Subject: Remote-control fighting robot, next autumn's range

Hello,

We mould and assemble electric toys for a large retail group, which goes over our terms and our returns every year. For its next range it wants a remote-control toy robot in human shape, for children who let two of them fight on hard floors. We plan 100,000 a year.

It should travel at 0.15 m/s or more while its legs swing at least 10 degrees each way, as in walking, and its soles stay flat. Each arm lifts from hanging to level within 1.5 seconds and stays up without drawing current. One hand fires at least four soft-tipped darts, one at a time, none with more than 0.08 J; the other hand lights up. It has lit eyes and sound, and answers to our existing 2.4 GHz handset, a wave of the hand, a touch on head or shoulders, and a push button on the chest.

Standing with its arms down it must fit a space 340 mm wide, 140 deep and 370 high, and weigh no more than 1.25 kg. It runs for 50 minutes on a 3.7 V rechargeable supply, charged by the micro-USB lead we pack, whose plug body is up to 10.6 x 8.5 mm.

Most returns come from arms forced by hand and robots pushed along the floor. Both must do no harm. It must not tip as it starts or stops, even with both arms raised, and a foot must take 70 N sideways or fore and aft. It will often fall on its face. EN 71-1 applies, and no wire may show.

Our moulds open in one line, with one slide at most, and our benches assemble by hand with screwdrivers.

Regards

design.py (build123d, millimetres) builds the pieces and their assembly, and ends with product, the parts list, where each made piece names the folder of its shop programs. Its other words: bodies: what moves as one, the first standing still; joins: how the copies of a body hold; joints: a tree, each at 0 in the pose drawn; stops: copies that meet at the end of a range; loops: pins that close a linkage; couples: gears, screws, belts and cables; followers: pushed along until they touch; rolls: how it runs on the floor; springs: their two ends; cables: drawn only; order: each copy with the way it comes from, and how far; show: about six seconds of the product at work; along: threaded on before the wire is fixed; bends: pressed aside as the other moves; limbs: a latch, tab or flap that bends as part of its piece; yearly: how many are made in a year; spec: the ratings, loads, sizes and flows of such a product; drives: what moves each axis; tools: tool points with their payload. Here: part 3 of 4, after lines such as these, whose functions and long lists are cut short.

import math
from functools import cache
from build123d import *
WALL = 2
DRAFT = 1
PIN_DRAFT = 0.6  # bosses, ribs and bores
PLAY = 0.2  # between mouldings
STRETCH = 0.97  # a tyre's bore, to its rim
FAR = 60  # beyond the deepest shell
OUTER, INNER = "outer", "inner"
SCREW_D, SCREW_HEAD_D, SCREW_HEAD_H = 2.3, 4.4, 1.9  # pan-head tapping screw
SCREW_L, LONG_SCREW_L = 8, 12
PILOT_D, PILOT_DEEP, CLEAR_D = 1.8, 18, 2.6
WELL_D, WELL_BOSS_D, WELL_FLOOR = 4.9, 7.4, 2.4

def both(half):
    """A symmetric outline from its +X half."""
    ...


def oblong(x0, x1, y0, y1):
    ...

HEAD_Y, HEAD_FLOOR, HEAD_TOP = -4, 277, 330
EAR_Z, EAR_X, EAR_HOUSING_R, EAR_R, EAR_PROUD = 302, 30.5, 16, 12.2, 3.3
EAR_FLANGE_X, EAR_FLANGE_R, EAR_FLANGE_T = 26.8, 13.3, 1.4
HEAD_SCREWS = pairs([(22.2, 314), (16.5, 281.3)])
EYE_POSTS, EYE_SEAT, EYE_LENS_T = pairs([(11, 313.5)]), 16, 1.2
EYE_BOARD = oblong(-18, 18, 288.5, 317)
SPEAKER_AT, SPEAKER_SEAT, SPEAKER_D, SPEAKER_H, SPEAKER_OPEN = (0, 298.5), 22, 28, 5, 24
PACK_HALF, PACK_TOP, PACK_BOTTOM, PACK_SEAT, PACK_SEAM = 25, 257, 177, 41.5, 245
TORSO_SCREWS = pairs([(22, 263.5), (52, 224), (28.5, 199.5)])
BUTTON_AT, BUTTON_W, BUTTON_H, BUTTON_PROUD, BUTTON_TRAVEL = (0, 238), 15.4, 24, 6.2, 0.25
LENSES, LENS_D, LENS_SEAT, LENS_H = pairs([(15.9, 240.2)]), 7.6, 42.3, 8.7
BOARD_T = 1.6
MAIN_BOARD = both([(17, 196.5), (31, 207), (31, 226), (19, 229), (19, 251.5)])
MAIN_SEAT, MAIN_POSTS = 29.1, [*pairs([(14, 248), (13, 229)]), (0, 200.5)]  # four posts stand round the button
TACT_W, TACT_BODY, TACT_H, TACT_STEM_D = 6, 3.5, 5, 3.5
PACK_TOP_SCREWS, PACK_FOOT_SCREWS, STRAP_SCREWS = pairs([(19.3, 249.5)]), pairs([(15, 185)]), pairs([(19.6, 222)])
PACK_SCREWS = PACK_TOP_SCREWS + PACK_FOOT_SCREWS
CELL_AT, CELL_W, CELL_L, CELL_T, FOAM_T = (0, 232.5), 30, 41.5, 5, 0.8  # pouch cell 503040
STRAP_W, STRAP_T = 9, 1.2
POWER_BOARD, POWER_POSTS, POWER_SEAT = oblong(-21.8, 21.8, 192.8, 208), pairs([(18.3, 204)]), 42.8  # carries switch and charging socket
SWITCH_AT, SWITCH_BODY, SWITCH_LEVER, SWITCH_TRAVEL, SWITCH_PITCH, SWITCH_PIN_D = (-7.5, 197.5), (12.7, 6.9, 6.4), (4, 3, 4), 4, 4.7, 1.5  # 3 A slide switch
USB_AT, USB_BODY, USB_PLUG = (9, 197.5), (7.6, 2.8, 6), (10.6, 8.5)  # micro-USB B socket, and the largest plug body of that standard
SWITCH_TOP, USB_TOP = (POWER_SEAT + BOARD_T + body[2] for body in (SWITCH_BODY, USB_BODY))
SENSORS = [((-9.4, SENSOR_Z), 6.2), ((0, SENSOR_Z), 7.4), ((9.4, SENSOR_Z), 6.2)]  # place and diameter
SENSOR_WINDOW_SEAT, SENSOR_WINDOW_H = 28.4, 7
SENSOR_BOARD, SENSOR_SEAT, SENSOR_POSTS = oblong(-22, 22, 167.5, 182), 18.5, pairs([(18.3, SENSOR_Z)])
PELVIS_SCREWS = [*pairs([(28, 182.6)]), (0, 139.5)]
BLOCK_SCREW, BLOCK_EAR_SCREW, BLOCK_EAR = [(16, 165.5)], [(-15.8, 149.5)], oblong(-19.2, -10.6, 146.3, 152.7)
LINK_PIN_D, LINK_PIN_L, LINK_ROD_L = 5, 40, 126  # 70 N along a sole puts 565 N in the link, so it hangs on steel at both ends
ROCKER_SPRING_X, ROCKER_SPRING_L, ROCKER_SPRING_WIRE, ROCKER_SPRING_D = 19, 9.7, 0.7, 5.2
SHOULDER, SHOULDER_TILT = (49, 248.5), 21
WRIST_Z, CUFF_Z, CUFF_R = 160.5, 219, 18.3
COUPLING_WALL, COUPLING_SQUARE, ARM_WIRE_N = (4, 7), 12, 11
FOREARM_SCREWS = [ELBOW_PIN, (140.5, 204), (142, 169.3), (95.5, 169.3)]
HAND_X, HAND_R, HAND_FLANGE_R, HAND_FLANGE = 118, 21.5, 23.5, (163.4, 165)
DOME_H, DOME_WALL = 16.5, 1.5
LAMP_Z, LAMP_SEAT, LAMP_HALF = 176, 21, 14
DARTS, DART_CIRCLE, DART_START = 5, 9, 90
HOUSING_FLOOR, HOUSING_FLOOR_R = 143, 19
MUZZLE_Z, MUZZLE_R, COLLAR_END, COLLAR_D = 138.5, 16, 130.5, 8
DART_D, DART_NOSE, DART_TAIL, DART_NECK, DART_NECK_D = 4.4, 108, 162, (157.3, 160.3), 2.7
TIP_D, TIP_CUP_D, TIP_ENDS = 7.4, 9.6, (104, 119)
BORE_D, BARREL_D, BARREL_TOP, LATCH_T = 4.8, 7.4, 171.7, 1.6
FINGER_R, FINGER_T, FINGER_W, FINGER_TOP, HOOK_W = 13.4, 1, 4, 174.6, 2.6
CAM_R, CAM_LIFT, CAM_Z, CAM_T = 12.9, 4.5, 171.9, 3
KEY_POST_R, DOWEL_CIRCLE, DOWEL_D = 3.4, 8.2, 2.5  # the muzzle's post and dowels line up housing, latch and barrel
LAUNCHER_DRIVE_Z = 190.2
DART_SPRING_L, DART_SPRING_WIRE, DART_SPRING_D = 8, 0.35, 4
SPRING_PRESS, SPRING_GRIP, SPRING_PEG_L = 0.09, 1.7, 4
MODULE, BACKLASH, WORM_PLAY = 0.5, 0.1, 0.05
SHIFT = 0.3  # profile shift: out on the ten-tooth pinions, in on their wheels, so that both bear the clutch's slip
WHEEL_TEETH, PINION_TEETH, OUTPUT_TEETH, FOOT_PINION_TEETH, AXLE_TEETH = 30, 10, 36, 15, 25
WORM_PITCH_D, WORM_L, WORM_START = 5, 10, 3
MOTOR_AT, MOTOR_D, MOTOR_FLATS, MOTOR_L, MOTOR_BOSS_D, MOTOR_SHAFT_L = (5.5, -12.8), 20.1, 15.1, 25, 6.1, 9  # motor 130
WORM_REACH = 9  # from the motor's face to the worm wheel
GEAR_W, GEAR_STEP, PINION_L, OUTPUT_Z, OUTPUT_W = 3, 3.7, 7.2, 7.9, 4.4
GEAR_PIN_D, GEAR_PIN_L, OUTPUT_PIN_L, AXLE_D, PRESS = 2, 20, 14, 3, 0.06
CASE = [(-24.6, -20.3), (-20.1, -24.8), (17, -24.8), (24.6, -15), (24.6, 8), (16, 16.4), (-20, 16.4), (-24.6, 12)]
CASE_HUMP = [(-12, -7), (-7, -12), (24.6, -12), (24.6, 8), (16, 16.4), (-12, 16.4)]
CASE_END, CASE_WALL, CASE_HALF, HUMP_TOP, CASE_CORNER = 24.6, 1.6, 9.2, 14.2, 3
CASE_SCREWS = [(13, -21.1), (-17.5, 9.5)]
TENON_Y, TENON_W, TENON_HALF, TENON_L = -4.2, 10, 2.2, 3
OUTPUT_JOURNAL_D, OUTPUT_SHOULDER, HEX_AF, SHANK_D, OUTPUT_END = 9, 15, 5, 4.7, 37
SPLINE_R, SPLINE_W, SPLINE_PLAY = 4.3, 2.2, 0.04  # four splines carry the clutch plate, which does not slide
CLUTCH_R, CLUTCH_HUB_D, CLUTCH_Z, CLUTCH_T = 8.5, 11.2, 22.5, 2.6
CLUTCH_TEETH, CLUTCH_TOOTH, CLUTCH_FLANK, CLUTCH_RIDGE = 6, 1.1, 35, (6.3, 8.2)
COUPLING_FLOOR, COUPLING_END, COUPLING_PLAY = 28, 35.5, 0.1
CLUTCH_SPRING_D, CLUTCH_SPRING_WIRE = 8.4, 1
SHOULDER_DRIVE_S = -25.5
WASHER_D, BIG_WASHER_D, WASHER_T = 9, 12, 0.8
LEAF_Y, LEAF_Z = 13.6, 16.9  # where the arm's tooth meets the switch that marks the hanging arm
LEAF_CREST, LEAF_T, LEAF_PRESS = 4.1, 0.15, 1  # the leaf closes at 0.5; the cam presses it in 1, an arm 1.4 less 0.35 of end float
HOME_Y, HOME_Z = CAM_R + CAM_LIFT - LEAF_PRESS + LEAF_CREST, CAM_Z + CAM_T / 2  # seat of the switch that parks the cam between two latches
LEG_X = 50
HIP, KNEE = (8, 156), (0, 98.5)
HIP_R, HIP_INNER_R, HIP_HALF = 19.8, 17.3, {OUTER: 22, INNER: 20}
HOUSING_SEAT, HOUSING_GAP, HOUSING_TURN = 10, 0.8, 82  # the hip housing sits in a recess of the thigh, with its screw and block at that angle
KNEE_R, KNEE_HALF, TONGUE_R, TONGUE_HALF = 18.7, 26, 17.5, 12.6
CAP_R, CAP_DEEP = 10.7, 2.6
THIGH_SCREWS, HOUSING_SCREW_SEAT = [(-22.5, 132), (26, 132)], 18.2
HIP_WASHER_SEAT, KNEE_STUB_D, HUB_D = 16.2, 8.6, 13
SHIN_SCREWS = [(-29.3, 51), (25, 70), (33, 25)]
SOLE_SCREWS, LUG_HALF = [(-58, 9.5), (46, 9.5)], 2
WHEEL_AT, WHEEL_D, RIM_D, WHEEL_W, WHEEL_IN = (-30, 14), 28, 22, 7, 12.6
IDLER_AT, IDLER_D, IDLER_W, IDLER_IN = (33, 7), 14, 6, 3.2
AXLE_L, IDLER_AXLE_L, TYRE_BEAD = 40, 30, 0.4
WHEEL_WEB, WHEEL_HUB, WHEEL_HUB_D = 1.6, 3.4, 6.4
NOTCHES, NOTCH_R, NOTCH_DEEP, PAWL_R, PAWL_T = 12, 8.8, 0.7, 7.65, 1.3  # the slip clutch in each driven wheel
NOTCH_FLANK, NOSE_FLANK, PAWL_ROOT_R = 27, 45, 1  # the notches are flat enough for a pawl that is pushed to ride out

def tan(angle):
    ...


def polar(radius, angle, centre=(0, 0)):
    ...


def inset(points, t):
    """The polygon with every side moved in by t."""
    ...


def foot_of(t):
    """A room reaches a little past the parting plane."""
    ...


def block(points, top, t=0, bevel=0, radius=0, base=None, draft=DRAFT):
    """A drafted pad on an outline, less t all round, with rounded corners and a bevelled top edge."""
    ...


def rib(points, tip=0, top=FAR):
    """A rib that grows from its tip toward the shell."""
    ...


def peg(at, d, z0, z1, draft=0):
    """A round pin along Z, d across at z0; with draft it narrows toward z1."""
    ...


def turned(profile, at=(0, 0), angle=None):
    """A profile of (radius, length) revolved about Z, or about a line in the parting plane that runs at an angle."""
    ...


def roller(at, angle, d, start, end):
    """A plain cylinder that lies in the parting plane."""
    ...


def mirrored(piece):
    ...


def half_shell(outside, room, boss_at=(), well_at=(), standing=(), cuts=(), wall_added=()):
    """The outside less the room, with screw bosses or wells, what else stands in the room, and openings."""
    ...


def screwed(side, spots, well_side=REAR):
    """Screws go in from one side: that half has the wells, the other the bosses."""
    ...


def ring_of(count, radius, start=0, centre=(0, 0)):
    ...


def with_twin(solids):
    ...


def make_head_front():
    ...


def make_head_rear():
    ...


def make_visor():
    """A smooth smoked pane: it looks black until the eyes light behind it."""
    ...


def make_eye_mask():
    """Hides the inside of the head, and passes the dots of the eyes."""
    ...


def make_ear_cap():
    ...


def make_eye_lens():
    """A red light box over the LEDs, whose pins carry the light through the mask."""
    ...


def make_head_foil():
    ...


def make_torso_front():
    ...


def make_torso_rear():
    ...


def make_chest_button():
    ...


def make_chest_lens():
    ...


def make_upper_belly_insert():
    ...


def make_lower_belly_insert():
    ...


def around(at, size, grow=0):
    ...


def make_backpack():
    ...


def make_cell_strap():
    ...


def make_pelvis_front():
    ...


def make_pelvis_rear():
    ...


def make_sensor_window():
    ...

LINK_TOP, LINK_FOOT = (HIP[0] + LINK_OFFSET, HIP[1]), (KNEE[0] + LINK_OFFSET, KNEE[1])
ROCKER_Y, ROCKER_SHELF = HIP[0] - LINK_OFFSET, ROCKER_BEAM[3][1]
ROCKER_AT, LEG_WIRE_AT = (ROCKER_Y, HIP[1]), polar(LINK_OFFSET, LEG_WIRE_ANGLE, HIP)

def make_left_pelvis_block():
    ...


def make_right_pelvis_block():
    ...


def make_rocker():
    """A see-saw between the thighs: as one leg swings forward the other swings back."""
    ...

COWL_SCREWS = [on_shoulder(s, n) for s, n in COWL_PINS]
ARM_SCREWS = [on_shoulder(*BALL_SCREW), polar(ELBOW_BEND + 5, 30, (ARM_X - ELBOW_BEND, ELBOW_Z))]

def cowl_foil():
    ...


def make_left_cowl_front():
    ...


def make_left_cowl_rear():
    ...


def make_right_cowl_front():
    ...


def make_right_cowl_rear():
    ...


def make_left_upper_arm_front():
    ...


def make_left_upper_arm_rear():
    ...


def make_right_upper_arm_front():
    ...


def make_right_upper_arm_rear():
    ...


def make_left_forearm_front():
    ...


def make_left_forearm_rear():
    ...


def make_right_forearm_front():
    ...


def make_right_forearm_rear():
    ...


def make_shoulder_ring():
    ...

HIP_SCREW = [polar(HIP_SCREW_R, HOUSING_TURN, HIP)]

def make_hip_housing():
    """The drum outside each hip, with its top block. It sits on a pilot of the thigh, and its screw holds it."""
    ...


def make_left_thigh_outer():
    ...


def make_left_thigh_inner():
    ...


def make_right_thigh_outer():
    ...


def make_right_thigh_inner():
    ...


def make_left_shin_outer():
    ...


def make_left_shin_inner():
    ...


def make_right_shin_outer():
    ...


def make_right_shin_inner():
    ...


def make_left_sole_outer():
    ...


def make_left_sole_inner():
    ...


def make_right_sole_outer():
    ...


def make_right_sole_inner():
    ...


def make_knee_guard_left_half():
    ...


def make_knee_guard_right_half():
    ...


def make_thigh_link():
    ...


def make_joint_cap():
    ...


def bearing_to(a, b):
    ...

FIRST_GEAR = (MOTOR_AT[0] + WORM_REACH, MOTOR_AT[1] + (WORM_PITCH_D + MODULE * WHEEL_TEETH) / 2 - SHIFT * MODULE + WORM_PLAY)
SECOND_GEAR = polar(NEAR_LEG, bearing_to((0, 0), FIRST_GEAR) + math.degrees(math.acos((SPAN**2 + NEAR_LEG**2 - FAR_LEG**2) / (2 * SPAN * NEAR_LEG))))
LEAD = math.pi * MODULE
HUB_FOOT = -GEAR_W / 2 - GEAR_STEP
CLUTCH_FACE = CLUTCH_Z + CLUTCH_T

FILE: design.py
def toothed(teeth, z0, z1, shift=0):
    """A 20 degree involute spur gear, with a tooth on +X."""
    pitch = MODULE * teeth / 2
    base, tip, root = pitch * math.cos(math.radians(20)), pitch + min(1 + shift, 1.2) * MODULE, pitch + (shift - 1.25) * MODULE
    low = max(base, root + 0.05)

    def half_angle(r):
        roll = math.acos(min(base / r, 1))
        return math.degrees((LEAD + 4 * shift * MODULE * tan(20) - BACKLASH) / (4 * pitch) + tan(20) - math.radians(20) - math.tan(roll) + roll)

    with BuildPart() as gear:
        with BuildSketch(Plane.XY.offset(z0)):
            with BuildLine():
                for k in range(teeth):
                    middle, step = 360 * k / teeth, 360 / teeth
                    rising, falling = ([polar(r, middle + side * half_angle(r)) for r in (low, (low + tip) / 2, tip)] for side in (-1, 1))
                    ThreePointArc(*rising)
                    Line(rising[-1], falling[-1])
                    ThreePointArc(*falling)
                    Polyline(falling[0], polar(root, middle + half_angle(low)), polar(root, middle + step - half_angle(low)), polar(low, middle + step - half_angle(low)))
            make_face()
        extrude(amount=z1 - z0)
    return gear.part


def hexagon(across, z0, z1, draft=PIN_DRAFT):
    return block(ring_of(6, across / math.sqrt(3)), z1, base=z0, draft=draft)


def make_worm():
    outside, root = WORM_PITCH_D / 2 + MODULE, WORM_PITCH_D / 2 - 1.25 * MODULE
    gap = [(r, LEAD / 4 + (r - WORM_PITCH_D / 2) * tan(20)) for r in (root, outside + 0.1)]
    with BuildPart() as groove:
        with BuildLine():
            Helix(LEAD, LEAD, WORM_PITCH_D / 2)
        with BuildSketch(Plane.XZ):
            Polygon(*gap, *((r, -z) for r, z in reversed(gap)), align=None)
        sweep(is_frenet=True)
    with BuildPart() as worm:
        Cylinder(outside, WORM_L, rotation=(0, 0, 45), align=(Align.CENTER, Align.CENTER, Align.MIN))
        for k in range(-1, math.ceil(WORM_L / LEAD) + 1):
            add(groove.part.moved(Pos(Z=k * LEAD)), mode=Mode.SUBTRACT)
        Cylinder((GEAR_PIN_D - PRESS) / 2, 3 * WORM_L, mode=Mode.SUBTRACT)
    return worm.part


def compound_gear(pinion, length, shift):
    with BuildPart() as gear:
        add(toothed(WHEEL_TEETH, -GEAR_W / 2, GEAR_W / 2, -SHIFT))
        add(toothed(pinion, GEAR_W / 2, GEAR_W / 2 + length, shift))
        add(peg((0, 0), 3.9, -GEAR_W / 2, HUB_FOOT, PIN_DRAFT))
        add([peg((0, 0), GEAR_PIN_D + 0.08, 0, end, -PIN_DRAFT) for end in (HUB_FOOT - 1, GEAR_W + length)], mode=Mode.SUBTRACT)  # cored from both ends
    return gear.part


def make_compound_gear():
    return compound_gear(PINION_TEETH, PINION_L, SHIFT)


def make_foot_gear():
    return compound_gear(FOOT_PINION_TEETH, GEAR_STEP + 0.3, 0)


def make_axle_gear():
    low = GEAR_STEP - GEAR_W / 2
    with BuildPart() as gear:
        add(toothed(AXLE_TEETH, low, low + GEAR_W))
        add(peg((0, 0), 6.4, low + GEAR_W, CASE_HALF - CASE_WALL - PLAY, DRAFT))
        Cylinder((AXLE_D - PRESS) / 2, FAR, mode=Mode.SUBTRACT)
    return gear.part


def splines(end, play=0, bevel=0):
    """Shaft and plate have the same draft, so they fit along their whole length."""
    arms = [block(around((0, 0), size, play / 2), end, base=OUTPUT_SHOULDER, bevel=bevel, draft=PIN_DRAFT) for size in ((2 * SPLINE_R, SPLINE_W), (SPLINE_W, 2 * SPLINE_R))]
    return [*arms, peg((0, 0), SHANK_D + 0.3 + play, OUTPUT_SHOULDER, end, PIN_DRAFT)]


def last_gear(drive):
    """The output gear with its journal, and the splines or hexagon that it drives by."""
    top, thrust, cored, pin_end = OUTPUT_Z + OUTPUT_W, HUMP_TOP - CASE_WALL - 0.15, OUTPUT_SHOULDER - 2, OUTPUT_PIN_L - OUTPUT_PIN_END + 0.5
    with BuildPart() as gear:
        add(toothed(OUTPUT_TEETH, OUTPUT_Z, top, -SHIFT))
        add(peg((0, 0), 4.5, OUTPUT_Z, PLAY, PIN_DRAFT))
        add(turned([(0, top), (6, top), (6, thrust), (OUTPUT_JOURNAL_D / 2, thrust), (OUTPUT_JOURNAL_D / 2, OUTPUT_SHOULDER), (0, OUTPUT_SHOULDER)]))
        add(drive)
        add(turned([(2.25, OUTPUT_Z - 1), (3.5, OUTPUT_Z - 1), (3.35, cored), (2.3, cored), (2.25, OUTPUT_Z)]), mode=Mode.SUBTRACT)  # coring
        add([peg((0, 0), GEAR_PIN_D + 0.2, 0, pin_end, PIN_DRAFT), peg((0, 0), 1.3, pin_end, cored + 1, PIN_DRAFT)], mode=Mode.SUBTRACT)  # the step shuts the pin in
    return gear.part


def make_output_gear():
    with BuildPart() as gear:
        add(last_gear(splines(CLUTCH_FACE - 0.1, bevel=0.5)))
        add(peg((0, 0), SHANK_D, CLUTCH_FACE - 0.1, OUTPUT_END, PIN_DRAFT))
        add(peg((0, 0), PILOT_D + 0.1, OUTPUT_END + 0.1, OUTPUT_END - 18, PIN_DRAFT), mode=Mode.SUBTRACT)
    return gear.part


def make_cam_gear():
    return last_gear(hexagon(HEX_AF, OUTPUT_SHOULDER, LAUNCHER_DRIVE_Z - CAM_Z))


def clutch_teeth(grow=0):
    """Radial ridges, greased. With a friction of 0.13 on them and on the coupling's square they begin to ride up at 0.21 N m
    and click over at 0.3; with 0.2, at 0.39, which is still under the 0.42 that the output gear's teeth bear."""
    (inner, outer), flank = CLUTCH_RIDGE, both([(0.3 + (CLUTCH_TOOTH + 0.5) / tan(CLUTCH_FLANK), -0.5), (0.3, CLUTCH_TOOTH)])
    ridge = Solid.extrude(Face(Wire.make_polygon([(inner - grow, y, CLUTCH_FACE + h) for y, h in flank])), (outer - inner + 2 * grow, 0, 0))
    return [ridge.rotate(Axis.Z, 360 * k / CLUTCH_TEETH) for k in range(CLUTCH_TEETH)]


def make_clutch_plate():
    with BuildPart() as plate:
        add(peg((0, 0), 2 * CLUTCH_R + 0.6, CLUTCH_Z, CLUTCH_FACE))
        add(peg((0, 0), CLUTCH_HUB_D + 0.2, CLUTCH_Z, OUTPUT_SHOULDER, PIN_DRAFT))
        add(clutch_teeth())
        add(splines(CLUTCH_FACE + 1, SPLINE_PLAY), mode=Mode.SUBTRACT)
    return plate.part


def make_coupling():
    """It turns on the round shank, and backs off along its square in the arm against the spring in its cup."""
    with BuildPart() as hub:
        add(peg((0, 0), 2 * CLUTCH_R + 2.2, CLUTCH_FACE + 0.1, COUPLING_FLOOR))
        add(block(around((0, 0), (COUPLING_SQUARE,) * 2), COUPLING_END, base=COUPLING_FLOOR, bevel=0.6, draft=PIN_DRAFT))
        add(clutch_teeth(0.15), mode=Mode.SUBTRACT)
        add([peg((0, 0), SHANK_D + PLAY, CLUTCH_FACE, COUPLING_FLOOR + 1), peg((0, 0), CLUTCH_SPRING_D + 0.5, COUPLING_FLOOR, OUTPUT_END, -PIN_DRAFT)], mode=Mode.SUBTRACT)
    return hub.part


def case_tray(outline, top, t):
    with BuildPart() as tray:
        with BuildSketch(Plane.XY.offset(foot_of(t))) as rim:
            Polygon(*inset(outline, t + foot_of(t) * tan(DRAFT)), align=None)
            fillet(rim.vertices(), CASE_CORNER - t)
        extrude(amount=top - t - foot_of(t), taper=DRAFT)
        fillet(tray.edges().group_by(Axis.Z)[-1], CASE_WALL - t / 2)
    return tray.part


def case_skin(t, hump=False):
    with BuildPart() as skin:
        add(case_tray(CASE, CASE_HALF, t))
        if hump:
            add(case_tray(CASE_HUMP, HUMP_TOP, t))
    return skin.part


def case_openings():
    return [roller(MOTOR_AT, 0, MOTOR_BOSS_D + 0.1, -MOTOR_L - 2, 2.5), roller(MOTOR_AT, 0, 4.4, -MOTOR_L - 7, -MOTOR_L - 2.5)]


def case_half(wells, seats, hump=False):
    """A gear case half with motor cradle and tenons; seats are (place, height of the boss, bore, its end)."""
    x, y = MOTOR_AT
    cradle = [rib(oblong(x0, x1, y - 4.5, y + 4.3), -1) for x0, x1 in ((x + 0.2, x + 1.5), (x - MOTOR_L - 1.5, x - MOTOR_L - 0.2))]
    tenons = with_twin([block(oblong(CASE_END - 1, CASE_END + TENON_L, TENON_Y - TENON_W / 2, TENON_Y + TENON_W / 2), TENON_HALF, bevel=0.4)])
    return half_shell(case_skin(0, hump), case_skin(CASE_WALL, hump), **screwed(wells, CASE_SCREWS, True), wall_added=tenons,
                      standing=[*cradle, *(peg(at, 4.4, tip, FAR, -PIN_DRAFT) for at, tip, _, _ in seats)],
                      cuts=[*case_openings(), *(peg(at, bore, tip - 0.1, end) for at, tip, bore, end in seats)])


def axle_bearing(half):
    with BuildPart() as case:
        add(half)
        add(peg(SECOND_GEAR, 6.6, CASE_HALF - 0.5, WHEEL_IN - PLAY, DRAFT))
        add(peg(SECOND_GEAR, AXLE_D + 0.2, CASE_HALF - 3, FAR), mode=Mode.SUBTRACT)
    return case.part


PIN_SEAT = GEAR_PIN_D + 0.06  # the pins are shut in between blind seats
FIRST_PIN_END, SECOND_PIN_END, OUTPUT_PIN_END = 8, 6.2, 6.8  # below the parting plane


def make_gear_case():
    return mirrored(case_half(True, [(FIRST_GEAR, PLAY - HUB_FOOT, PIN_SEAT, FIRST_PIN_END), (SECOND_GEAR, GEAR_W / 2 + PLAY, PIN_SEAT, SECOND_PIN_END), ((0, 0), -0.05, PIN_SEAT, OUTPUT_PIN_END)]))


def make_gear_cover():
    top = GEAR_W / 2 + PINION_L + PLAY
    with BuildPart() as cover:
        add(case_half(False, [(FIRST_GEAR, top, PIN_SEAT, GEAR_PIN_L - FIRST_PIN_END + PLAY)], hump=True))
        add(peg(SECOND_GEAR, 4.4, HUMP_TOP - 0.5, HUMP_TOP + 0.65, 5))
        add([peg(SECOND_GEAR, PIN_SEAT, top, GEAR_PIN_L - SECOND_PIN_END + PLAY), peg((0, 0), OUTPUT_JOURNAL_D + PLAY, HUMP_TOP - 3, FAR)], mode=Mode.SUBTRACT)
    return cover.part


def make_foot_gear_case():
    return mirrored(axle_bearing(case_half(True, [(FIRST_GEAR, PLAY - HUB_FOOT, PIN_SEAT, FIRST_PIN_END)])))


def make_foot_gear_cover():
    return axle_bearing(case_half(False, [(FIRST_GEAR, GEAR_W / 2 + GEAR_STEP + 0.5, PIN_SEAT, FIRST_PIN_END + PLAY)]))


def tyre_bead(r):
    """The ring that bites into a tyre and keeps it on its rim in a turn."""
    return [(r + rise, WHEEL_W / 2 + z) for z, rise in both([(-1.4, 0), (-0.7, TYRE_BEAD)])]


def make_wheel():
    """It turns on the axle, and is driven by the notches in its rim."""
    r, bore, hub = RIM_D / 2, (AXLE_D + PLAY) / 2, WHEEL_HUB_D / 2
    with BuildPart() as wheel:
        with BuildSketch(Plane.XZ) as profile:
            Polygon((bore + 0.3, 0), (r - 0.3, 0), (r, 0.3), *tyre_bead(r), (r, WHEEL_W - 0.3), (r - 0.3, WHEEL_W), (NOTCH_R + 0.06, WHEEL_W), (NOTCH_R, WHEEL_WEB), (hub, WHEEL_WEB), (hub - 0.1, WHEEL_HUB), (bore, WHEEL_HUB), (bore, 0.3), align=None)
            fillet(profile.vertices().filter_by(lambda corner: abs(corner.Y - WHEEL_WEB) < 0.01), WHEEL_WEB / 2)
        revolve(axis=Axis.Z)
        add([rib(pawl_nose(NOTCH_R + NOTCH_DEEP, NOTCH_R - 0.4, NOTCH_FLANK), WHEEL_HUB - 0.6, WHEEL_W + 1).rotate(Axis.Z, 360 * k / NOTCHES) for k in range(NOTCHES)], mode=Mode.SUBTRACT)
    return wheel.part


def pawl_nose(tip, root, flank):
    """A tooth that points along +X, with its flanks at an angle to the rim."""
    half = 0.15 + (tip - root) / tan(flank)
    return [(root, -half), (tip, -0.15), (tip, 0.15), (root, half)]


def make_wheel_clutch():
    """Pressed on the axle's end. Its two curved pawls face opposite ways, and click over alike whichever way the robot is pushed along."""
    with BuildPart() as clutch:
        with BuildSketch(Plane.XY.offset(WHEEL_HUB + PLAY)) as pawls:
            with BuildLine():
                CenterArc((0, 0), PAWL_R, -90, 100)
            trace(line_width=PAWL_T)
            with Locations((0, -(PAWL_R + PAWL_T / 2 - 0.2) / 2)):
                Rectangle(2.4, PAWL_R + PAWL_T / 2 - 0.2)
            Polygon(*pawl_nose(NOTCH_R + NOTCH_DEEP - 0.05, PAWL_R + 0.3, NOSE_FLANK), align=None)
            fillet(pawls.vertices().sort_by_distance((PAWL_T, PAWL_T / 2 - PAWL_R))[0], PAWL_ROOT_R)
            mirror(about=Plane.YZ)
        extrude(amount=WHEEL_W - WHEEL_HUB - PLAY)
        add(peg((0, 0), WHEEL_HUB_D, WHEEL_HUB + PLAY, WHEEL_W))
        add([peg((0, 0), AXLE_D - PRESS, 0, FAR), peg((0, 0), AXLE_D + 0.6, WHEEL_HUB + PLAY, WHEEL_HUB + 0.7, 45)], mode=Mode.SUBTRACT)
    return clutch.part


def make_idler():
    """A rim on a web, with a hub that is pressed on its axle's knurl."""
    r, bore = IDLER_D / 2, (AXLE_D - PRESS) / 2
    with BuildPart() as wheel:
        with BuildSketch(Plane.XZ):
            Polygon((bore + 0.3, 0), (r - 0.3, 0), (r, 0.3), (r, IDLER_W - 0.3), (r - 0.3, IDLER_W), (r - 1.5, IDLER_W), (r - 1.7, WHEEL_WEB), (bore + 1.9, WHEEL_WEB), (bore + 1.7, IDLER_W), (bore, IDLER_W), (bore, 0.3), align=None)
        revolve(axis=Axis.Z)
    return wheel.part


def make_tyre():
    with BuildPart() as tyre:
        Cylinder(WHEEL_D / 2, WHEEL_W, align=(Align.CENTER, Align.CENTER, Align.MIN))
        fillet(tyre.edges().filter_by(GeomType.CIRCLE), 1.2)
        Cylinder(STRETCH * RIM_D / 2, 3 * WHEEL_W, mode=Mode.SUBTRACT)
    return tyre.part


def make_axle():
    """Knurled under the gear and both wheels' clutches."""
    return make_pin(AXLE_D, AXLE_L)


def make_idler_axle():
    """Knurled under both idlers."""
    return make_pin(AXLE_D, IDLER_AXLE_L)


# ================================================================ hands: the lamp and the launcher
DART_ANGLES = [DART_START + 360 * k / DARTS for k in range(DARTS)]
BORES = ring_of(DARTS, DART_CIRCLE, DART_START)
LATCH_Z = HOUSING_FLOOR + WALL
BARREL_Z = LATCH_Z + LATCH_T
KEY_POST_TOP = BARREL_Z + 3
DOWELS = ring_of(DARTS, DOWEL_CIRCLE, DART_START + 180 / DARTS)


def hand_lug():
    """Keys a hand in the wrist."""
    return block(oblong(HAND_R - 1, HAND_FLANGE_R, -2, 2), HAND_FLANGE[0] + 0.1, base=WRIST_Z + 0.5, draft=0)


def make_dome():
    low, high = HAND_FLANGE
    tip, inner = WRIST_Z - DOME_H, HAND_R - DOME_WALL
    with BuildPart() as dome:
        with BuildSketch(Plane.XZ):
            with BuildLine():
                Polyline((inner, WRIST_Z), (inner + 0.1, high), (HAND_FLANGE_R, high), (HAND_FLANGE_R, low), (HAND_R + 0.05, low), (HAND_R, WRIST_Z))
                TangentArc((0, tip), (HAND_R, WRIST_Z), tangent=(1, 0))
                Line((0, tip), (0, tip + DOME_WALL))
                TangentArc((0, tip + DOME_WALL), (inner, WRIST_Z), tangent=(1, 0))
            make_face()
        revolve(axis=Axis.Z)
        add(hand_lug())
    return dome.part


def key_post(grow, z0, z1, draft=0):
    return block(ring_of(DARTS, KEY_POST_R + grow, DART_START + 180 / DARTS), z1, base=z0, draft=draft)


def dowel_holes(play):
    return [peg(at, DOWEL_D + play, MUZZLE_Z, KEY_POST_TOP + WALL + 0.1) for at in DOWELS]


def make_launcher_housing():
    low, high = HAND_FLANGE
    with BuildPart() as housing:
        with BuildSketch(Plane.XZ):
            Polygon((0, HOUSING_FLOOR), (HOUSING_FLOOR_R - 0.8, HOUSING_FLOOR), (HOUSING_FLOOR_R, HOUSING_FLOOR + 0.8), (HAND_R - 0.3, WRIST_Z - 5), (HAND_R, WRIST_Z), (HAND_R + 0.05, low), (HAND_FLANGE_R, low),
                    (HAND_FLANGE_R, high), (HAND_R - WALL + 0.1, high), (HAND_R - WALL - 0.3, WRIST_Z - 5), (HOUSING_FLOOR_R - WALL + 0.2, LATCH_Z), (0, LATCH_Z), align=None)
        revolve(axis=Axis.Z)
        add(hand_lug())
        add([key_post(0.12, MUZZLE_Z, WRIST_Z), *dowel_holes(0.15), *(peg(at, BORE_D + 0.4, MUZZLE_Z, WRIST_Z) for at in BORES)], mode=Mode.SUBTRACT)
    return housing.part


def make_muzzle():
    face = MUZZLE_Z + 1.8
    with BuildPart() as muzzle:
        with BuildSketch(Plane.XZ):
            Polygon((0, MUZZLE_Z), (MUZZLE_R - 0.7, MUZZLE_Z), (MUZZLE_R - 0.1, MUZZLE_Z + 0.6), (MUZZLE_R, HOUSING_FLOOR), (MUZZLE_R - 1.6, HOUSING_FLOOR), (MUZZLE_R - 1.7, face), (0, face), align=None)
        revolve(axis=Axis.Z)
        add([peg(at, COLLAR_D + 0.2, MUZZLE_Z, COLLAR_END, DRAFT) for at in BORES])
        add([key_post(0, face, KEY_POST_TOP, PIN_DRAFT), *(peg(at, DOWEL_D, face, KEY_POST_TOP - 1, PIN_DRAFT) for at in DOWELS)])
        add([peg(at, BORE_D, COLLAR_END - 0.1, face + 0.1, -PIN_DRAFT) for at in BORES] + [peg((0, 0), PILOT_D + 0.1, KEY_POST_TOP + 0.1, face, PIN_DRAFT)], mode=Mode.SUBTRACT)
    return muzzle.part


def latch_finger():
    """A springy finger on +X; its hook lies in the dart's neck, and the cam bends its tip outward."""
    hook, reach = DART_NECK[1], DART_CIRCLE + DART_NECK_D / 2 + 0.05
    stem = block(oblong(FINGER_R - 0.25, FINGER_R + FINGER_T + 0.25, -FINGER_W / 2 - 0.25, FINGER_W / 2 + 0.25), FINGER_TOP, base=BARREL_Z, draft=0.55)
    barb = Solid.extrude(Face(Wire.make_polygon([(x, -HOOK_W / 2, z) for x, z in ((FINGER_R + 0.2, hook - 5.5), (reach, hook - 0.9), (reach, hook), (FINGER_R + 0.2, hook))])), (0, HOOK_W, 0))
    return stem + barb


def hook_ways(z0, z1, reach):
    return [block(oblong(DART_CIRCLE, reach, -HOOK_W / 2 - 0.3, HOOK_W / 2 + 0.3), z1, base=z0, draft=PIN_DRAFT).rotate(Axis.Z, angle) for angle in DART_ANGLES]


def make_latch():
    with BuildPart() as latch:
        add(peg((0, 0), 2 * (FINGER_R + 3), LATCH_Z, BARREL_Z))
        add([key_post(0.12, MUZZLE_Z, WRIST_Z), *dowel_holes(0.08), *(peg(at, BORE_D + 0.4, MUZZLE_Z, WRIST_Z) for at in BORES), *hook_ways(LATCH_Z - 1, BARREL_Z + 1, FINGER_R - 0.05)], mode=Mode.SUBTRACT)
        add([latch_finger().rotate(Axis.Z, angle) for angle in DART_ANGLES])
    return latch.part


def make_barrel():
    seat, grip = DART_TAIL + DART_SPRING_L, (DART_SPRING_D + SPRING_PRESS) / 2 - DART_SPRING_WIRE
    with BuildPart() as barrel:
        add(peg((0, 0), 2 * DART_CIRCLE + 3.6, BARREL_Z, KEY_POST_TOP + WALL, PIN_DRAFT))
        add([peg(at, BARREL_D + PLAY, BARREL_Z, BARREL_TOP, PIN_DRAFT) for at in BORES])
        add([peg(at, BORE_D + PLAY, BARREL_Z - 0.1, seat, PIN_DRAFT) for at in BORES] + hook_ways(BARREL_Z - 1, DART_NECK[1] + 0.4, FINGER_R + 1), mode=Mode.SUBTRACT)
        add([key_post(0.12, BARREL_Z - 1, KEY_POST_TOP + 0.2), peg((0, 0), CLEAR_D, BARREL_Z, BARREL_TOP), *(peg(at, DOWEL_D, BARREL_Z - 0.1, KEY_POST_TOP + WALL + 0.1, PIN_DRAFT) for at in DOWELS)], mode=Mode.SUBTRACT)
        add([turned([(0, seat + 0.5), (grip, seat + 0.5), (grip, seat - SPRING_GRIP), (grip - 0.5, seat - SPRING_PEG_L), (0, seat - SPRING_PEG_L)], at) for at in BORES])  # each spring's closed end is forced over a peg
    return barrel.part


def make_cam():
    with BuildPart() as cam:
        with BuildSketch(Plane.XY.offset(CAM_Z)):
            Circle(CAM_R)
            with BuildLine():
                Polyline(polar(CAM_R + CAM_LIFT, 3), polar(CAM_R - 0.2, 25), polar(CAM_R - 0.2, -25), polar(CAM_R + CAM_LIFT, -3))
                RadiusArc(polar(CAM_R + CAM_LIFT, -3), polar(CAM_R + CAM_LIFT, 3), -(CAM_R + CAM_LIFT))
            make_face()
        extrude(amount=CAM_T)
        add(hexagon(HEX_AF + 0.15, CAM_Z - 1, CAM_Z + CAM_T + 1, 0), mode=Mode.SUBTRACT)
    return cam.part


def make_dart():
    r, neck, (low, high) = DART_D / 2, DART_NECK_D / 2, DART_NECK
    grooves = [(r - deep, DART_NOSE + middle + z) for middle in (3, 7) for z, deep in both([(-1, 0), (-0.7, 0.5)])]  # the tip is moulded into them
    with BuildPart() as dart:
        with BuildSketch(Plane.XZ):
            Polygon((0, DART_NOSE), (r - 0.6, DART_NOSE), (r, DART_NOSE + 0.6), *grooves, (r, low - 0.8), (neck, low), (neck, high), (r, high), (r, DART_TAIL - 0.4), (r - 0.3, DART_TAIL), (0, DART_TAIL), align=None)
        revolve(axis=Axis.Z)
    return dart.part


def make_dart_tip():
    (mouth, top), r = TIP_ENDS, TIP_D / 2
    with BuildPart() as tip:
        with BuildSketch(Plane.XZ):
            Polygon((0, mouth + 2), (r - 1.2, mouth + 1.6), (TIP_CUP_D / 2 - 0.8, mouth), (TIP_CUP_D / 2, mouth), (TIP_CUP_D / 2, mouth + 0.6), (r + 0.1, mouth + 3.5), (r - 0.1, top), (0, top), align=None)
        revolve(axis=Axis.Z)
        add(make_dart(), mode=Mode.SUBTRACT)
    return tip.part


def coil(outer, wire, length):
    with BuildPart() as spring:
        with BuildSketch():
            Circle(outer / 2)
            Circle(outer / 2 - wire, mode=Mode.SUBTRACT)
        extrude(amount=length)
    return spring.part


def make_dart_spring():
    return coil(DART_SPRING_D, DART_SPRING_WIRE, DART_SPRING_L)


def make_rocker_spring():
    return coil(ROCKER_SPRING_D, ROCKER_SPRING_WIRE, ROCKER_SPRING_L)


def make_clutch_spring():
    return coil(CLUTCH_SPRING_D, CLUTCH_SPRING_WIRE, OUTPUT_END - COUPLING_FLOOR)


# ================================================================ circuit boards
LAMP_BOARD = both([(TENON_W / 2, -LAMP_SEAT - 5), (TENON_W / 2, 0.2 - LAMP_SEAT), (LAMP_HALF, 5 - LAMP_SEAT), (LAMP_HALF, LAMP_SEAT - 5), (TENON_W / 2, LAMP_SEAT - 0.2), (TENON_W / 2, LAMP_SEAT + 5)])
BOARD_HOLE_D = 2.7


def board(outline, holes=()):
    with BuildPart() as plate:
        with BuildSketch():
            Polygon(*outline, align=None)
            if holes:
                with Locations(*holes):
                    Circle(BOARD_HOLE_D / 2, mode=Mode.SUBTRACT)
        extrude(amount=BOARD_T, dir=(0, 0, 1))
    return plate.part


def make_main_board():
    return board(MAIN_BOARD, MAIN_POSTS)


def make_power_board():
    with BuildPart() as plate:
        add(board(POWER_BOARD, POWER_POSTS))
        with Locations(SWITCH_AT), GridLocations(SWITCH_PITCH, 0, 3, 1):
            Hole(SWITCH_PIN_D / 2)
    return plate.part


def make_eye_board():
    return board(EYE_BOARD, EYE_POSTS)


def make_sensor_board():
    return board(SENSOR_BOARD, SENSOR_POSTS)


def make_lamp_board():
    return board(LAMP_BOARD)


# ================================================================ bought parts
ON_FLOOR, UNDER = (Align.CENTER, Align.CENTER, Align.MIN), (Align.CENTER, Align.CENTER, Align.MAX)


def make_screw(length=SCREW_L):
    r, head = SCREW_D / 2, SCREW_HEAD_D / 2
    with BuildPart() as screw:
        with BuildSketch(Plane.XZ):
            Polygon((0, -length), (0.2, -length), (r, 0.8 * SCREW_D - length), (r, 0), (head, 0), (head, 1.1), (head - 0.7, SCREW_HEAD_H), (0, SCREW_HEAD_H), align=None)
        revolve(axis=Axis.Z)
        with Locations(*(Location((0, 0, SCREW_HEAD_H), (0, 0, angle)) for angle in (0, 90))):
            Box(2.3, 0.55, 2, mode=Mode.SUBTRACT)
    return screw.part


def make_washer(d):
    return coil(d, (d - CLEAR_D) / 2, WASHER_T)


def make_pin(d, length):
    with BuildPart() as pin:
        Cylinder(d / 2, length, align=ON_FLOOR)
        chamfer(pin.edges().filter_by(GeomType.CIRCLE), d / 10)
    return pin.part


def make_motor():
    with BuildPart() as motor:
        for shrink, top, length in ((0, 0, MOTOR_L - 5), (1, 5 - MOTOR_L, 5)):  # can and end cap
            with BuildSketch(Plane.XY.offset(top)):
                Circle((MOTOR_D - shrink) / 2)
                Rectangle(MOTOR_D + 1, MOTOR_FLATS - shrink, mode=Mode.INTERSECT)
            extrude(amount=-length)
        fillet(motor.faces().sort_by(Axis.Z)[-1].edges(), 0.9)
        Cylinder(MOTOR_BOSS_D / 2, 1.6, align=ON_FLOOR)
        Cylinder(GEAR_PIN_D / 2 + 0.02, 5.2, mode=Mode.SUBTRACT)
        with Locations((0, 0, -MOTOR_L)):
            Cylinder(MOTOR_BOSS_D / 2, 1.5, align=UNDER)
        with Locations((-6.6, 0, -MOTOR_L), (6.6, 0, -MOTOR_L)):
            Box(0.4, 2, 3, align=UNDER)  # terminals
    return motor.part


def make_motor_shaft():
    with BuildPart() as shaft:
        with Locations((0, 0, -2.5)):
            Cylinder(GEAR_PIN_D / 2, MOTOR_SHAFT_L + 2.5, align=ON_FLOOR)
        chamfer(shaft.edges().group_by(Axis.Z)[-1], 0.2)
    return shaft.part


def make_speaker():
    r = SPEAKER_D / 2
    with BuildPart() as speaker:
        with BuildSketch(Plane.XZ):
            Polygon((0, -SPEAKER_H), (6.7, -SPEAKER_H), (6.7, -3.1), (11.4, -3.1), (r - 2.3, -1.1), (r, -1.1), (r, 0), (r - 2, 0), (r - 2, -0.5), (4.8, -1.8), (0, -0.7), align=None)
        revolve(axis=Axis.Z)
    return speaker.part


def make_cell():
    with BuildPart() as cell:
        with Locations((0, 2.25)):
            Box(CELL_W, CELL_L - 4.5, CELL_T, align=ON_FLOOR)
        fillet(cell.edges().filter_by(Axis.Y), 1.5)
        with Locations((0, 2.25 - CELL_L / 2, CELL_T / 2)):
            Box(CELL_W - 1.5, 4.5, 3.6)  # protection board
    return cell.part


def make_foam_tape():
    with BuildPart() as tape:
        Box(CELL_W - 5, CELL_L - 12, FOAM_T, align=ON_FLOOR)
    return tape.part


def make_tact_switch():
    with BuildPart() as switch:
        Box(TACT_W, TACT_W, TACT_BODY, align=ON_FLOOR)
        with Locations((0, 0, TACT_BODY)):
            Cylinder(TACT_STEM_D / 2 + 0.05, 1 + BUTTON_TRAVEL, align=UNDER, mode=Mode.SUBTRACT)
    return switch.part


def make_tact_plunger():
    with BuildPart() as plunger:
        add(peg((0, 0), TACT_STEM_D, TACT_BODY - 1, TACT_H))
    return plunger.part


def make_slide_switch():
    with BuildPart() as switch:
        Box(*SWITCH_BODY, align=UNDER)
        Box(SWITCH_LEVER[0] + SWITCH_TRAVEL, SWITCH_LEVER[1] + 0.1, 1.5, align=UNDER, mode=Mode.SUBTRACT)
    return switch.part

def make_switch_lever():
    with BuildPart() as lever:
        with Locations((SWITCH_TRAVEL / 2, 0, -1.5)):
            Box(*SWITCH_LEVER[:2], SWITCH_LEVER[2] + 1.5, align=ON_FLOOR)
    return lever.part


def make_usb_socket():
    with BuildPart() as socket:
        Box(*USB_BODY, align=UNDER)
        Box(6.9, 1.85, 4.5, align=UNDER, mode=Mode.SUBTRACT)
        with Locations((0, 0.3, -0.7)):
            Box(5, 0.6, 3.8, align=UNDER)  # tongue
    return socket.part


def make_leaf_switch():
    with BuildPart() as switch:
        with Locations((12, 0)):
            Box(6, 4, 2.6, align=ON_FLOOR)
        with Locations((4, 0, 1.2)):
            Box(10, 2.6, 2 * LEAF_T)  # the fixed contact
    return switch.part


def make_switch_leaf():
    with BuildPart() as leaf:
        with BuildSketch(Plane.XZ):
            top = [(9, 2), (3.5, 2), (0, LEAF_CREST), (-3.5, 2)]
            Polygon(*top, *((x, z - LEAF_T) for x, z in reversed(top)), align=None)
        extrude(amount=1.3, both=True)
    return leaf.part


def make_light_sleeve():
    """Keeps an infrared emitter from shining sideways into the receiver."""
    return coil(6.8, 0.4, SENSOR_WINDOW_SEAT - SENSOR_SEAT - 0.1)

# ================================================================ where everything goes
FLIP = Rot(Y=180)
FORE = Plane.XZ.location  # a front half; the rear half is the same, flipped
AFT = FORE * FLIP
HEAD_FORE, HEAD_AFT = Pos(Y=HEAD_Y) * FORE, Pos(Y=HEAD_Y) * AFT
EAST = Plane.YZ.location  # a leg half that faces +x
WEST = EAST * FLIP
SIDES = {"left": 1, "right": -1}
LEG = {side: Pos(X=sign * LEG_X) for side, sign in SIDES.items()}
OUTWARD = {"left": LEG["left"] * EAST, "right": LEG["right"] * WEST}
INWARD = {"left": LEG["left"] * WEST, "right": LEG["right"] * EAST}
AXIS = Vector(math.cos(math.radians(SHOULDER_TILT)), 0, math.sin(math.radians(SHOULDER_TILT)))
LEFT_SOCKET = Plane((SHOULDER[0], 0, SHOULDER[1]), x_dir=(0, 1, 0), z_dir=AXIS).location
SOCKET = {"left": LEFT_SOCKET, "right": Rot(Z=180) * LEFT_SOCKET}
LAUNCHER, LAMP = Pos(X=-HAND_X) * Rot(Z=180), Pos(X=HAND_X)
DRIVES = {
    **{f"{side} shoulder": SOCKET[side] * Pos(Z=SHOULDER_DRIVE_S) for side in SIDES},
    "launcher": Plane((-HAND_X, 0, LAUNCHER_DRIVE_Z), x_dir=(0, 1, 0), z_dir=(0, 0, -1)).location,
    **{f"{side} foot": LEG[side] * EAST * Pos(*WHEEL_AT) * Rot(Z=180) * Pos(-SECOND_GEAR[0], -SECOND_GEAR[1]) for side in SIDES}}
SHOULDER_DRIVES, ARM_DRIVES, FOOT_DRIVES = (list(DRIVES.values())[part] for part in (slice(2), slice(3), slice(3, 5)))
MOTOR = Plane((*MOTOR_AT, 0), x_dir=(0, 1, 0), z_dir=(1, 0, 0)).location


def meshing(line, turn, teeth, mate):
    """The turn of a gear that meshes along a line with another."""
    return line + 180 + 180 / mate + (line - turn) * teeth / mate


SECOND_TURN = meshing(bearing_to((0, 0), SECOND_GEAR), 0, OUTPUT_TEETH, PINION_TEETH)
FIRST_TURN = meshing(bearing_to(SECOND_GEAR, FIRST_GEAR), SECOND_TURN, WHEEL_TEETH, PINION_TEETH)
FOOT_TURN = meshing(bearing_to(SECOND_GEAR, FIRST_GEAR), 0, AXLE_TEETH, FOOT_PINION_TEETH)


def worm_place(wheel_turn):
    pitch = 360 / WHEEL_TEETH
    tooth = WORM_REACH - WORM_START + LEAD * ((wheel_turn + 90) % pitch) / pitch
    return MOTOR * Pos(Z=WORM_START) * Rot(Z=-360 * tooth / LEAD)


def screws_at(frame, spots, z=WELL_FLOOR, sign=1):
    return [frame * Pos(sign * x, y, z) for x, y in spots]


def behind(frame, spots, z):
    return [place * FLIP for place in screws_at(frame, spots, z)]


SCREWS = {
    "head": screws_at(HEAD_AFT, HEAD_SCREWS),
    "eyes": behind(HEAD_FORE, EYE_POSTS, EYE_SEAT - EYE_LENS_T - BOARD_T),
    "torso": screws_at(AFT, TORSO_SCREWS),
    "main board": behind(FORE, MAIN_POSTS, MAIN_SEAT - BOARD_T),
    "strap": screws_at(AFT, STRAP_SCREWS, PACK_SEAT + STRAP_T),
    "power board": screws_at(AFT, POWER_POSTS, POWER_SEAT + BOARD_T),
    "backpack": screws_at(AFT, PACK_SCREWS, PACK_SEAT + WELL_FLOOR),
    "pelvis": screws_at(AFT, PELVIS_SCREWS),
    "sensors": behind(FORE, SENSOR_POSTS, SENSOR_SEAT - BOARD_T),
    "block": screws_at(WEST, BLOCK_SCREW + BLOCK_EAR_SCREW, sign=-1),
    "barrel": [LAUNCHER * Pos(Z=KEY_POST_TOP + WALL)],
    **{f"{name} case": screws_at(frame * FLIP, CASE_SCREWS, sign=-1) for name, frame in DRIVES.items()}}
for side, sign in SIDES.items():
    SCREWS |= {
        f"{side} clutch": [DRIVES[f"{side} shoulder"] * Pos(Z=OUTPUT_END + WASHER_T)],
        f"{side} upper arm": screws_at(AFT, ARM_SCREWS, sign=-sign),
        f"{side} cowl": screws_at(AFT, COWL_SCREWS, sign=-sign),
        f"{side} forearm": screws_at(AFT, FOREARM_SCREWS, sign=-sign),
        f"{side} hip": screws_at(OUTWARD[side], [HIP], HIP_WASHER_SEAT + PLAY + WASHER_T, sign),
        f"{side} thigh": screws_at(INWARD[side], THIGH_SCREWS, sign=-sign) + screws_at(OUTWARD[side], HIP_SCREW, HOUSING_SCREW_SEAT, sign),
        f"{side} shin": screws_at(INWARD[side], [KNEE, *SHIN_SCREWS], sign=-sign)}
LONG_SCREWS = [place for side, sign in SIDES.items() for place in screws_at(INWARD[side], SOLE_SCREWS, LUG_HALF + WELL_FLOOR, -sign)]
WHEELS = [LEG[side] * facing * Pos(sign * WHEEL_AT[0], WHEEL_AT[1], WHEEL_IN) for side in SIDES for facing, sign in ((EAST, 1), (WEST, -1))]
IDLERS = [LEG[side] * facing * Pos(sign * IDLER_AT[0], IDLER_AT[1], IDLER_IN) for side in SIDES for facing, sign in ((EAST, 1), (WEST, -1))]
CAPS = [OUTWARD[side] * Pos(sign * y, z, half - CAP_DEEP) for side, sign in SIDES.items() for (y, z), half in ((HIP, HIP_HALF[OUTER]), (KNEE, KNEE_HALF))]
HIP_HOUSINGS = [OUTWARD[side] * Pos(sign * HIP[0], HIP[1]) * Rot(Z=90 - sign * (90 - HOUSING_TURN)) for side, sign in SIDES.items()]
LEAF_SWITCHES = [*(frame * Pos(0, LEAF_Y, HUMP_TOP) for frame in SHOULDER_DRIVES), Pos(-HAND_X, HOME_Y, HOME_Z) * FORE]
SWITCH, TACT = AFT * Pos(*SWITCH_AT, SWITCH_TOP), FORE * Pos(*BUTTON_AT, MAIN_SEAT)

if __name__ == "__main__":
    screw, long_screw, ear_cap, lens, ring, link, cap = make_screw(), make_screw(LONG_SCREW_L), make_ear_cap(), make_chest_lens(), make_shoulder_ring(), make_thigh_link(), make_joint_cap()
    case, cover, foot_case, foot_cover = make_gear_case(), make_gear_cover(), make_foot_gear_case(), make_foot_gear_cover()
    motor, shaft, worm, gear, foot_gear, axle_gear, output_gear = make_motor(), make_motor_shaft(), make_worm(), make_compound_gear(), make_foot_gear(), make_axle_gear(), make_output_gear()
    clutch_spring, clutch_plate, coupling, leaf_switch, leaf = make_clutch_spring(), make_clutch_plate(), make_coupling(), make_leaf_switch(), make_switch_leaf()
    wheel, tyre, idler, dart, tip, dart_spring, rocker_spring = make_wheel(), make_tyre(), make_idler(), make_dart(), make_dart_tip(), make_dart_spring(), make_rocker_spring()
    gear_pin, output_pin, foot_pin = (make_pin(GEAR_PIN_D, length) for length in (GEAR_PIN_L, OUTPUT_PIN_L, 2 * FIRST_PIN_END))
    axle, idler_axle, wheel_clutch, washer, big_washer = make_axle(), make_idler_axle(), make_wheel_clutch(), make_washer(WASHER_D), make_washer(BIG_WASHER_D)
    guard_left, guard_right, link_pin, sleeve = make_knee_guard_left_half(), make_knee_guard_right_half(), make_pin(LINK_PIN_D, LINK_PIN_L), make_light_sleeve()
    hip_housing = make_hip_housing()
    assembly = Compound(children=[
        FORE * make_torso_front(),  # Torso front-1
        AFT * make_torso_rear(),  # Torso rear-1
        FORE * make_chest_button(),  # Chest button-1
        *[FORE * Pos(*at, LENS_SEAT) * lens for at in LENSES],  # Chest lens
        FORE * make_upper_belly_insert(),  # Upper belly insert-1
        FORE * make_lower_belly_insert(),  # Lower belly insert-1
        FORE * Pos(Z=MAIN_SEAT - BOARD_T) * make_main_board(),  # Main board-1
        TACT * make_tact_switch(),  # Tact switch-1
        TACT * make_tact_plunger(),  # Tact plunger-1
        AFT * make_backpack(),  # Backpack-1
        AFT * Pos(*CELL_AT, PACK_SEAT) * make_foam_tape(),  # Foam tape-1
        AFT * Pos(*CELL_AT, PACK_SEAT + FOAM_T) * make_cell(),  # Cell-1
        AFT * Pos(0, STRAP_SCREWS[0][1], PACK_SEAT) * make_cell_strap(),  # Cell strap-1
        AFT * Pos(Z=POWER_SEAT) * make_power_board(),  # Power board-1
        SWITCH * make_slide_switch(),  # Slide switch-1
        SWITCH * make_switch_lever(),  # Switch lever-1
        AFT * Pos(*USB_AT, USB_TOP) * make_usb_socket(),  # Charging socket-1
        HEAD_FORE * make_head_front(),  # Head front-1
        HEAD_AFT * make_head_rear(),  # Head rear-1
        HEAD_FORE * make_visor(),  # Visor-1
        HEAD_FORE * make_eye_mask(),  # Eye mask-1
        HEAD_FORE * make_eye_lens(),  # Eye lens-1
        HEAD_FORE * Pos(Z=EYE_SEAT - EYE_LENS_T - BOARD_T) * make_eye_board(),  # Eye board-1
        HEAD_FORE * make_head_foil(),  # Head foil-1
        HEAD_AFT * Pos(*SPEAKER_AT, SPEAKER_SEAT) * make_speaker(),  # Speaker-1
        *[Pos(0, HEAD_Y, EAR_Z) * facing * Pos(Z=EAR_FLANGE_X) * ear_cap for facing in (EAST, WEST)],  # Ear cap
        FORE * make_pelvis_front(),  # Pelvis front-1
        AFT * make_pelvis_rear(),  # Pelvis rear-1
        FORE * make_sensor_window(),  # Sensor window-1
        FORE * Pos(Z=SENSOR_SEAT - BOARD_T) * make_sensor_board(),  # Sensor board-1
        *[FORE * Pos(*at, SENSOR_SEAT) * sleeve for at, _ in SENSORS[::2]],  # Light sleeve
        EAST * make_left_pelvis_block(),  # Left pelvis block-1
        WEST * make_right_pelvis_block(),  # Right pelvis block-1
        Pos(0, *ROCKER_AT) * FORE * make_rocker(),  # Rocker-1
        *[Pos(x, ROCKER_Y, HIP[1] + ROCKER_SHELF) * rocker_spring for x in (ROCKER_SPRING_X, -ROCKER_SPRING_X)],  # Rocker spring
        *[frame * FLIP * case for frame in ARM_DRIVES],  # Gear case
        *[frame * cover for frame in ARM_DRIVES],  # Gear cover
        *[frame * FLIP * foot_case for frame in FOOT_DRIVES],  # Foot gear case
        *[frame * foot_cover for frame in FOOT_DRIVES],  # Foot gear cover
        *[frame * MOTOR * motor for frame in DRIVES.values()],  # Motor
        *[frame * MOTOR * shaft for frame in DRIVES.values()],  # Motor shaft
        *[frame * worm_place(FIRST_TURN) * worm for frame in ARM_DRIVES],  # Worm
        *[frame * worm_place(FOOT_TURN) * worm for frame in FOOT_DRIVES],  # Worm
        *[frame * Pos(*FIRST_GEAR) * Rot(Z=FIRST_TURN) * gear for frame in ARM_DRIVES],  # Compound gear
        *[frame * Pos(*SECOND_GEAR, GEAR_STEP) * Rot(Z=SECOND_TURN) * gear for frame in ARM_DRIVES],  # Compound gear
        *[frame * Pos(*FIRST_GEAR, -FIRST_PIN_END) * gear_pin for frame in ARM_DRIVES],  # Gear pin
        *[frame * Pos(*SECOND_GEAR, -SECOND_PIN_END) * gear_pin for frame in ARM_DRIVES],  # Gear pin
        *[frame * Pos(Z=-OUTPUT_PIN_END) * output_pin for frame in ARM_DRIVES],  # Output pin
        *[frame * output_gear for frame in SHOULDER_DRIVES],  # Output gear
        *[frame * Pos(Z=COUPLING_FLOOR) * clutch_spring for frame in SHOULDER_DRIVES],  # Clutch spring
        *[frame * clutch_plate for frame in SHOULDER_DRIVES],  # Clutch plate
        *[frame * coupling for frame in SHOULDER_DRIVES],  # Coupling
        *[frame * Pos(Z=OUTPUT_END) * washer for frame in SHOULDER_DRIVES],  # Clutch washer
        *[place * leaf_switch for place in LEAF_SWITCHES],  # Leaf switch
        *[place * leaf for place in LEAF_SWITCHES],  # Switch leaf
        *[frame * ring for frame in SOCKET.values()],  # Shoulder ring
        FORE * make_left_cowl_front(),  # Left cowl front-1
        AFT * make_left_cowl_rear(),  # Left cowl rear-1
        FORE * make_right_cowl_front(),  # Right cowl front-1
        AFT * make_right_cowl_rear(),  # Right cowl rear-1
        FORE * cowl_foil(),  # Left cowl foil-1
        FORE * mirrored(cowl_foil()),  # Right cowl foil-1
        FORE * make_left_upper_arm_front(),  # Left upper arm front-1
        AFT * make_left_upper_arm_rear(),  # Left upper arm rear-1
        FORE * make_right_upper_arm_front(),  # Right upper arm front-1
        AFT * make_right_upper_arm_rear(),  # Right upper arm rear-1
        FORE * make_left_forearm_front(),  # Left forearm front-1
        AFT * make_left_forearm_rear(),  # Left forearm rear-1
        FORE * make_right_forearm_front(),  # Right forearm front-1
        AFT * make_right_forearm_rear(),  # Right forearm rear-1
        LAMP * make_dome(),  # Dome-1
        LAMP * Pos(Z=LAMP_Z + BOARD_T / 2) * FLIP * make_lamp_board(),  # Lamp board-1
        LAUNCHER * make_launcher_housing(),  # Launcher housing-1
        LAUNCHER * make_muzzle(),  # Muzzle-1
        LAUNCHER * make_latch(),  # Latch-1
        LAUNCHER * make_barrel(),  # Barrel-1
        DRIVES["launcher"] * make_cam_gear(),  # Cam gear-1
        LAUNCHER * Rot(Z=DART_START - 180) * make_cam(),  # Cam-1
        *[LAUNCHER * Pos(*at, DART_TAIL) * dart_spring for at in BORES],  # Dart spring
        *[LAUNCHER * Pos(*at) * dart for at in BORES],  # Dart
        *[LAUNCHER * Pos(*at) * tip for at in BORES],  # Dart tip
        OUTWARD["left"] * make_left_thigh_outer(),  # Left thigh outer-1
        INWARD["left"] * make_left_thigh_inner(),  # Left thigh inner-1
        OUTWARD["right"] * make_right_thigh_outer(),  # Right thigh outer-1
        INWARD["right"] * make_right_thigh_inner(),  # Right thigh inner-1
        *[leg * EAST * Pos(*LINK_TOP) * Rot(Z=bearing_to(LINK_TOP, LINK_FOOT)) * link for leg in LEG.values()],  # Thigh link
        EAST * Pos(*LINK_TOP, -LINK_ROD_L / 2) * make_pin(LINK_PIN_D, LINK_ROD_L),  # Link rod-1
        *[leg * EAST * Pos(*LINK_FOOT, -LINK_PIN_L / 2) * link_pin for leg in LEG.values()],  # Link pin
        *[place * Pos(Z=-WASHER_T) * big_washer for side in SIDES for place in SCREWS[f"{side} hip"]],  # Hip washer
        *[place * hip_housing for place in HIP_HOUSINGS],  # Hip housing
        *[place * cap for place in CAPS],  # Joint cap
        OUTWARD["left"] * make_left_shin_outer(),  # Left shin outer-1
        INWARD["left"] * make_left_shin_inner(),  # Left shin inner-1
        OUTWARD["right"] * make_right_shin_outer(),  # Right shin outer-1
        INWARD["right"] * make_right_shin_inner(),  # Right shin inner-1
        *[leg * EAST * guard_left for leg in LEG.values()],  # Knee guard left half
        *[leg * WEST * guard_right for leg in LEG.values()],  # Knee guard right half
        OUTWARD["left"] * make_left_sole_outer(),  # Left sole outer-1
        INWARD["left"] * make_left_sole_inner(),  # Left sole inner-1
        OUTWARD["right"] * make_right_sole_outer(),  # Right sole outer-1
        INWARD["right"] * make_right_sole_inner(),  # Right sole inner-1
        *[frame * Pos(*FIRST_GEAR) * Rot(Z=FOOT_TURN) * foot_gear for frame in FOOT_DRIVES],  # Foot gear
        *[frame * Pos(*FIRST_GEAR, -FIRST_PIN_END) * foot_pin for frame in FOOT_DRIVES],  # Foot gear pin
        *[frame * Pos(*SECOND_GEAR) * axle_gear for frame in FOOT_DRIVES],  # Axle gear
        *[frame * Pos(*SECOND_GEAR, -AXLE_L / 2) * axle for frame in FOOT_DRIVES],  # Axle
        *[place * wheel for place in WHEELS],  # Wheel
        *[place * wheel_clutch for place in WHEELS],  # Wheel clutch
        *[place * tyre for place in WHEELS],  # Tyre
        *[leg * EAST * Pos(*IDLER_AT, -IDLER_AXLE_L / 2) * idler_axle for leg in LEG.values()],  # Idler axle
        *[place * idler for place in IDLERS],  # Idler
        *[place * screw for places in SCREWS.values() for place in places],  # Screw
        *[place * long_screw for place in LONG_SCREWS],  # Long screw
    ])


# ================================================================ the product
WHITE, BLUE, BLACK, NATURAL = "#f4f4f6 plastic", "#0f55d2 plastic", "#111113 plastic", "#ece8dc plastic"
POM, AXLE_STEEL = "acetal (POM)", "cold-heading steel C10C"
PX, MX, PY, MY, PZ, MZ = [1, 0, 0], [-1, 0, 0], [0, 1, 0], [0, -1, 0], [0, 0, 1], [0, 0, -1]


def made(material, finish, *names):
    return {name: {"folder": name.lower().replace(" ", "_"), "material": material, "finish": finish} for name in names}


def handed(*names):
    return [f"{side.title()} {name}" for name in names for side in SIDES]


def bought(name, material, finish, grams, **more):
    return {"bought": name, "material": material, "finish": finish, "grams": grams, **more}


def copies(name, *numbers):
    return [f"{name}-{k}" for k in numbers]


def screws(*groups):
    owners = [group for group, places in SCREWS.items() for _ in places]
    return [f"Screw-{k}" for k, owner in enumerate(owners, 1) if owner in groups]


def point(frame, *local):
    return [round(v, 3) for v in (frame * Pos(*local)).position]


def way(frame, *local):
    return [round(b - a, 4) for a, b in zip(frame.position, (frame * Pos(*local)).position)]
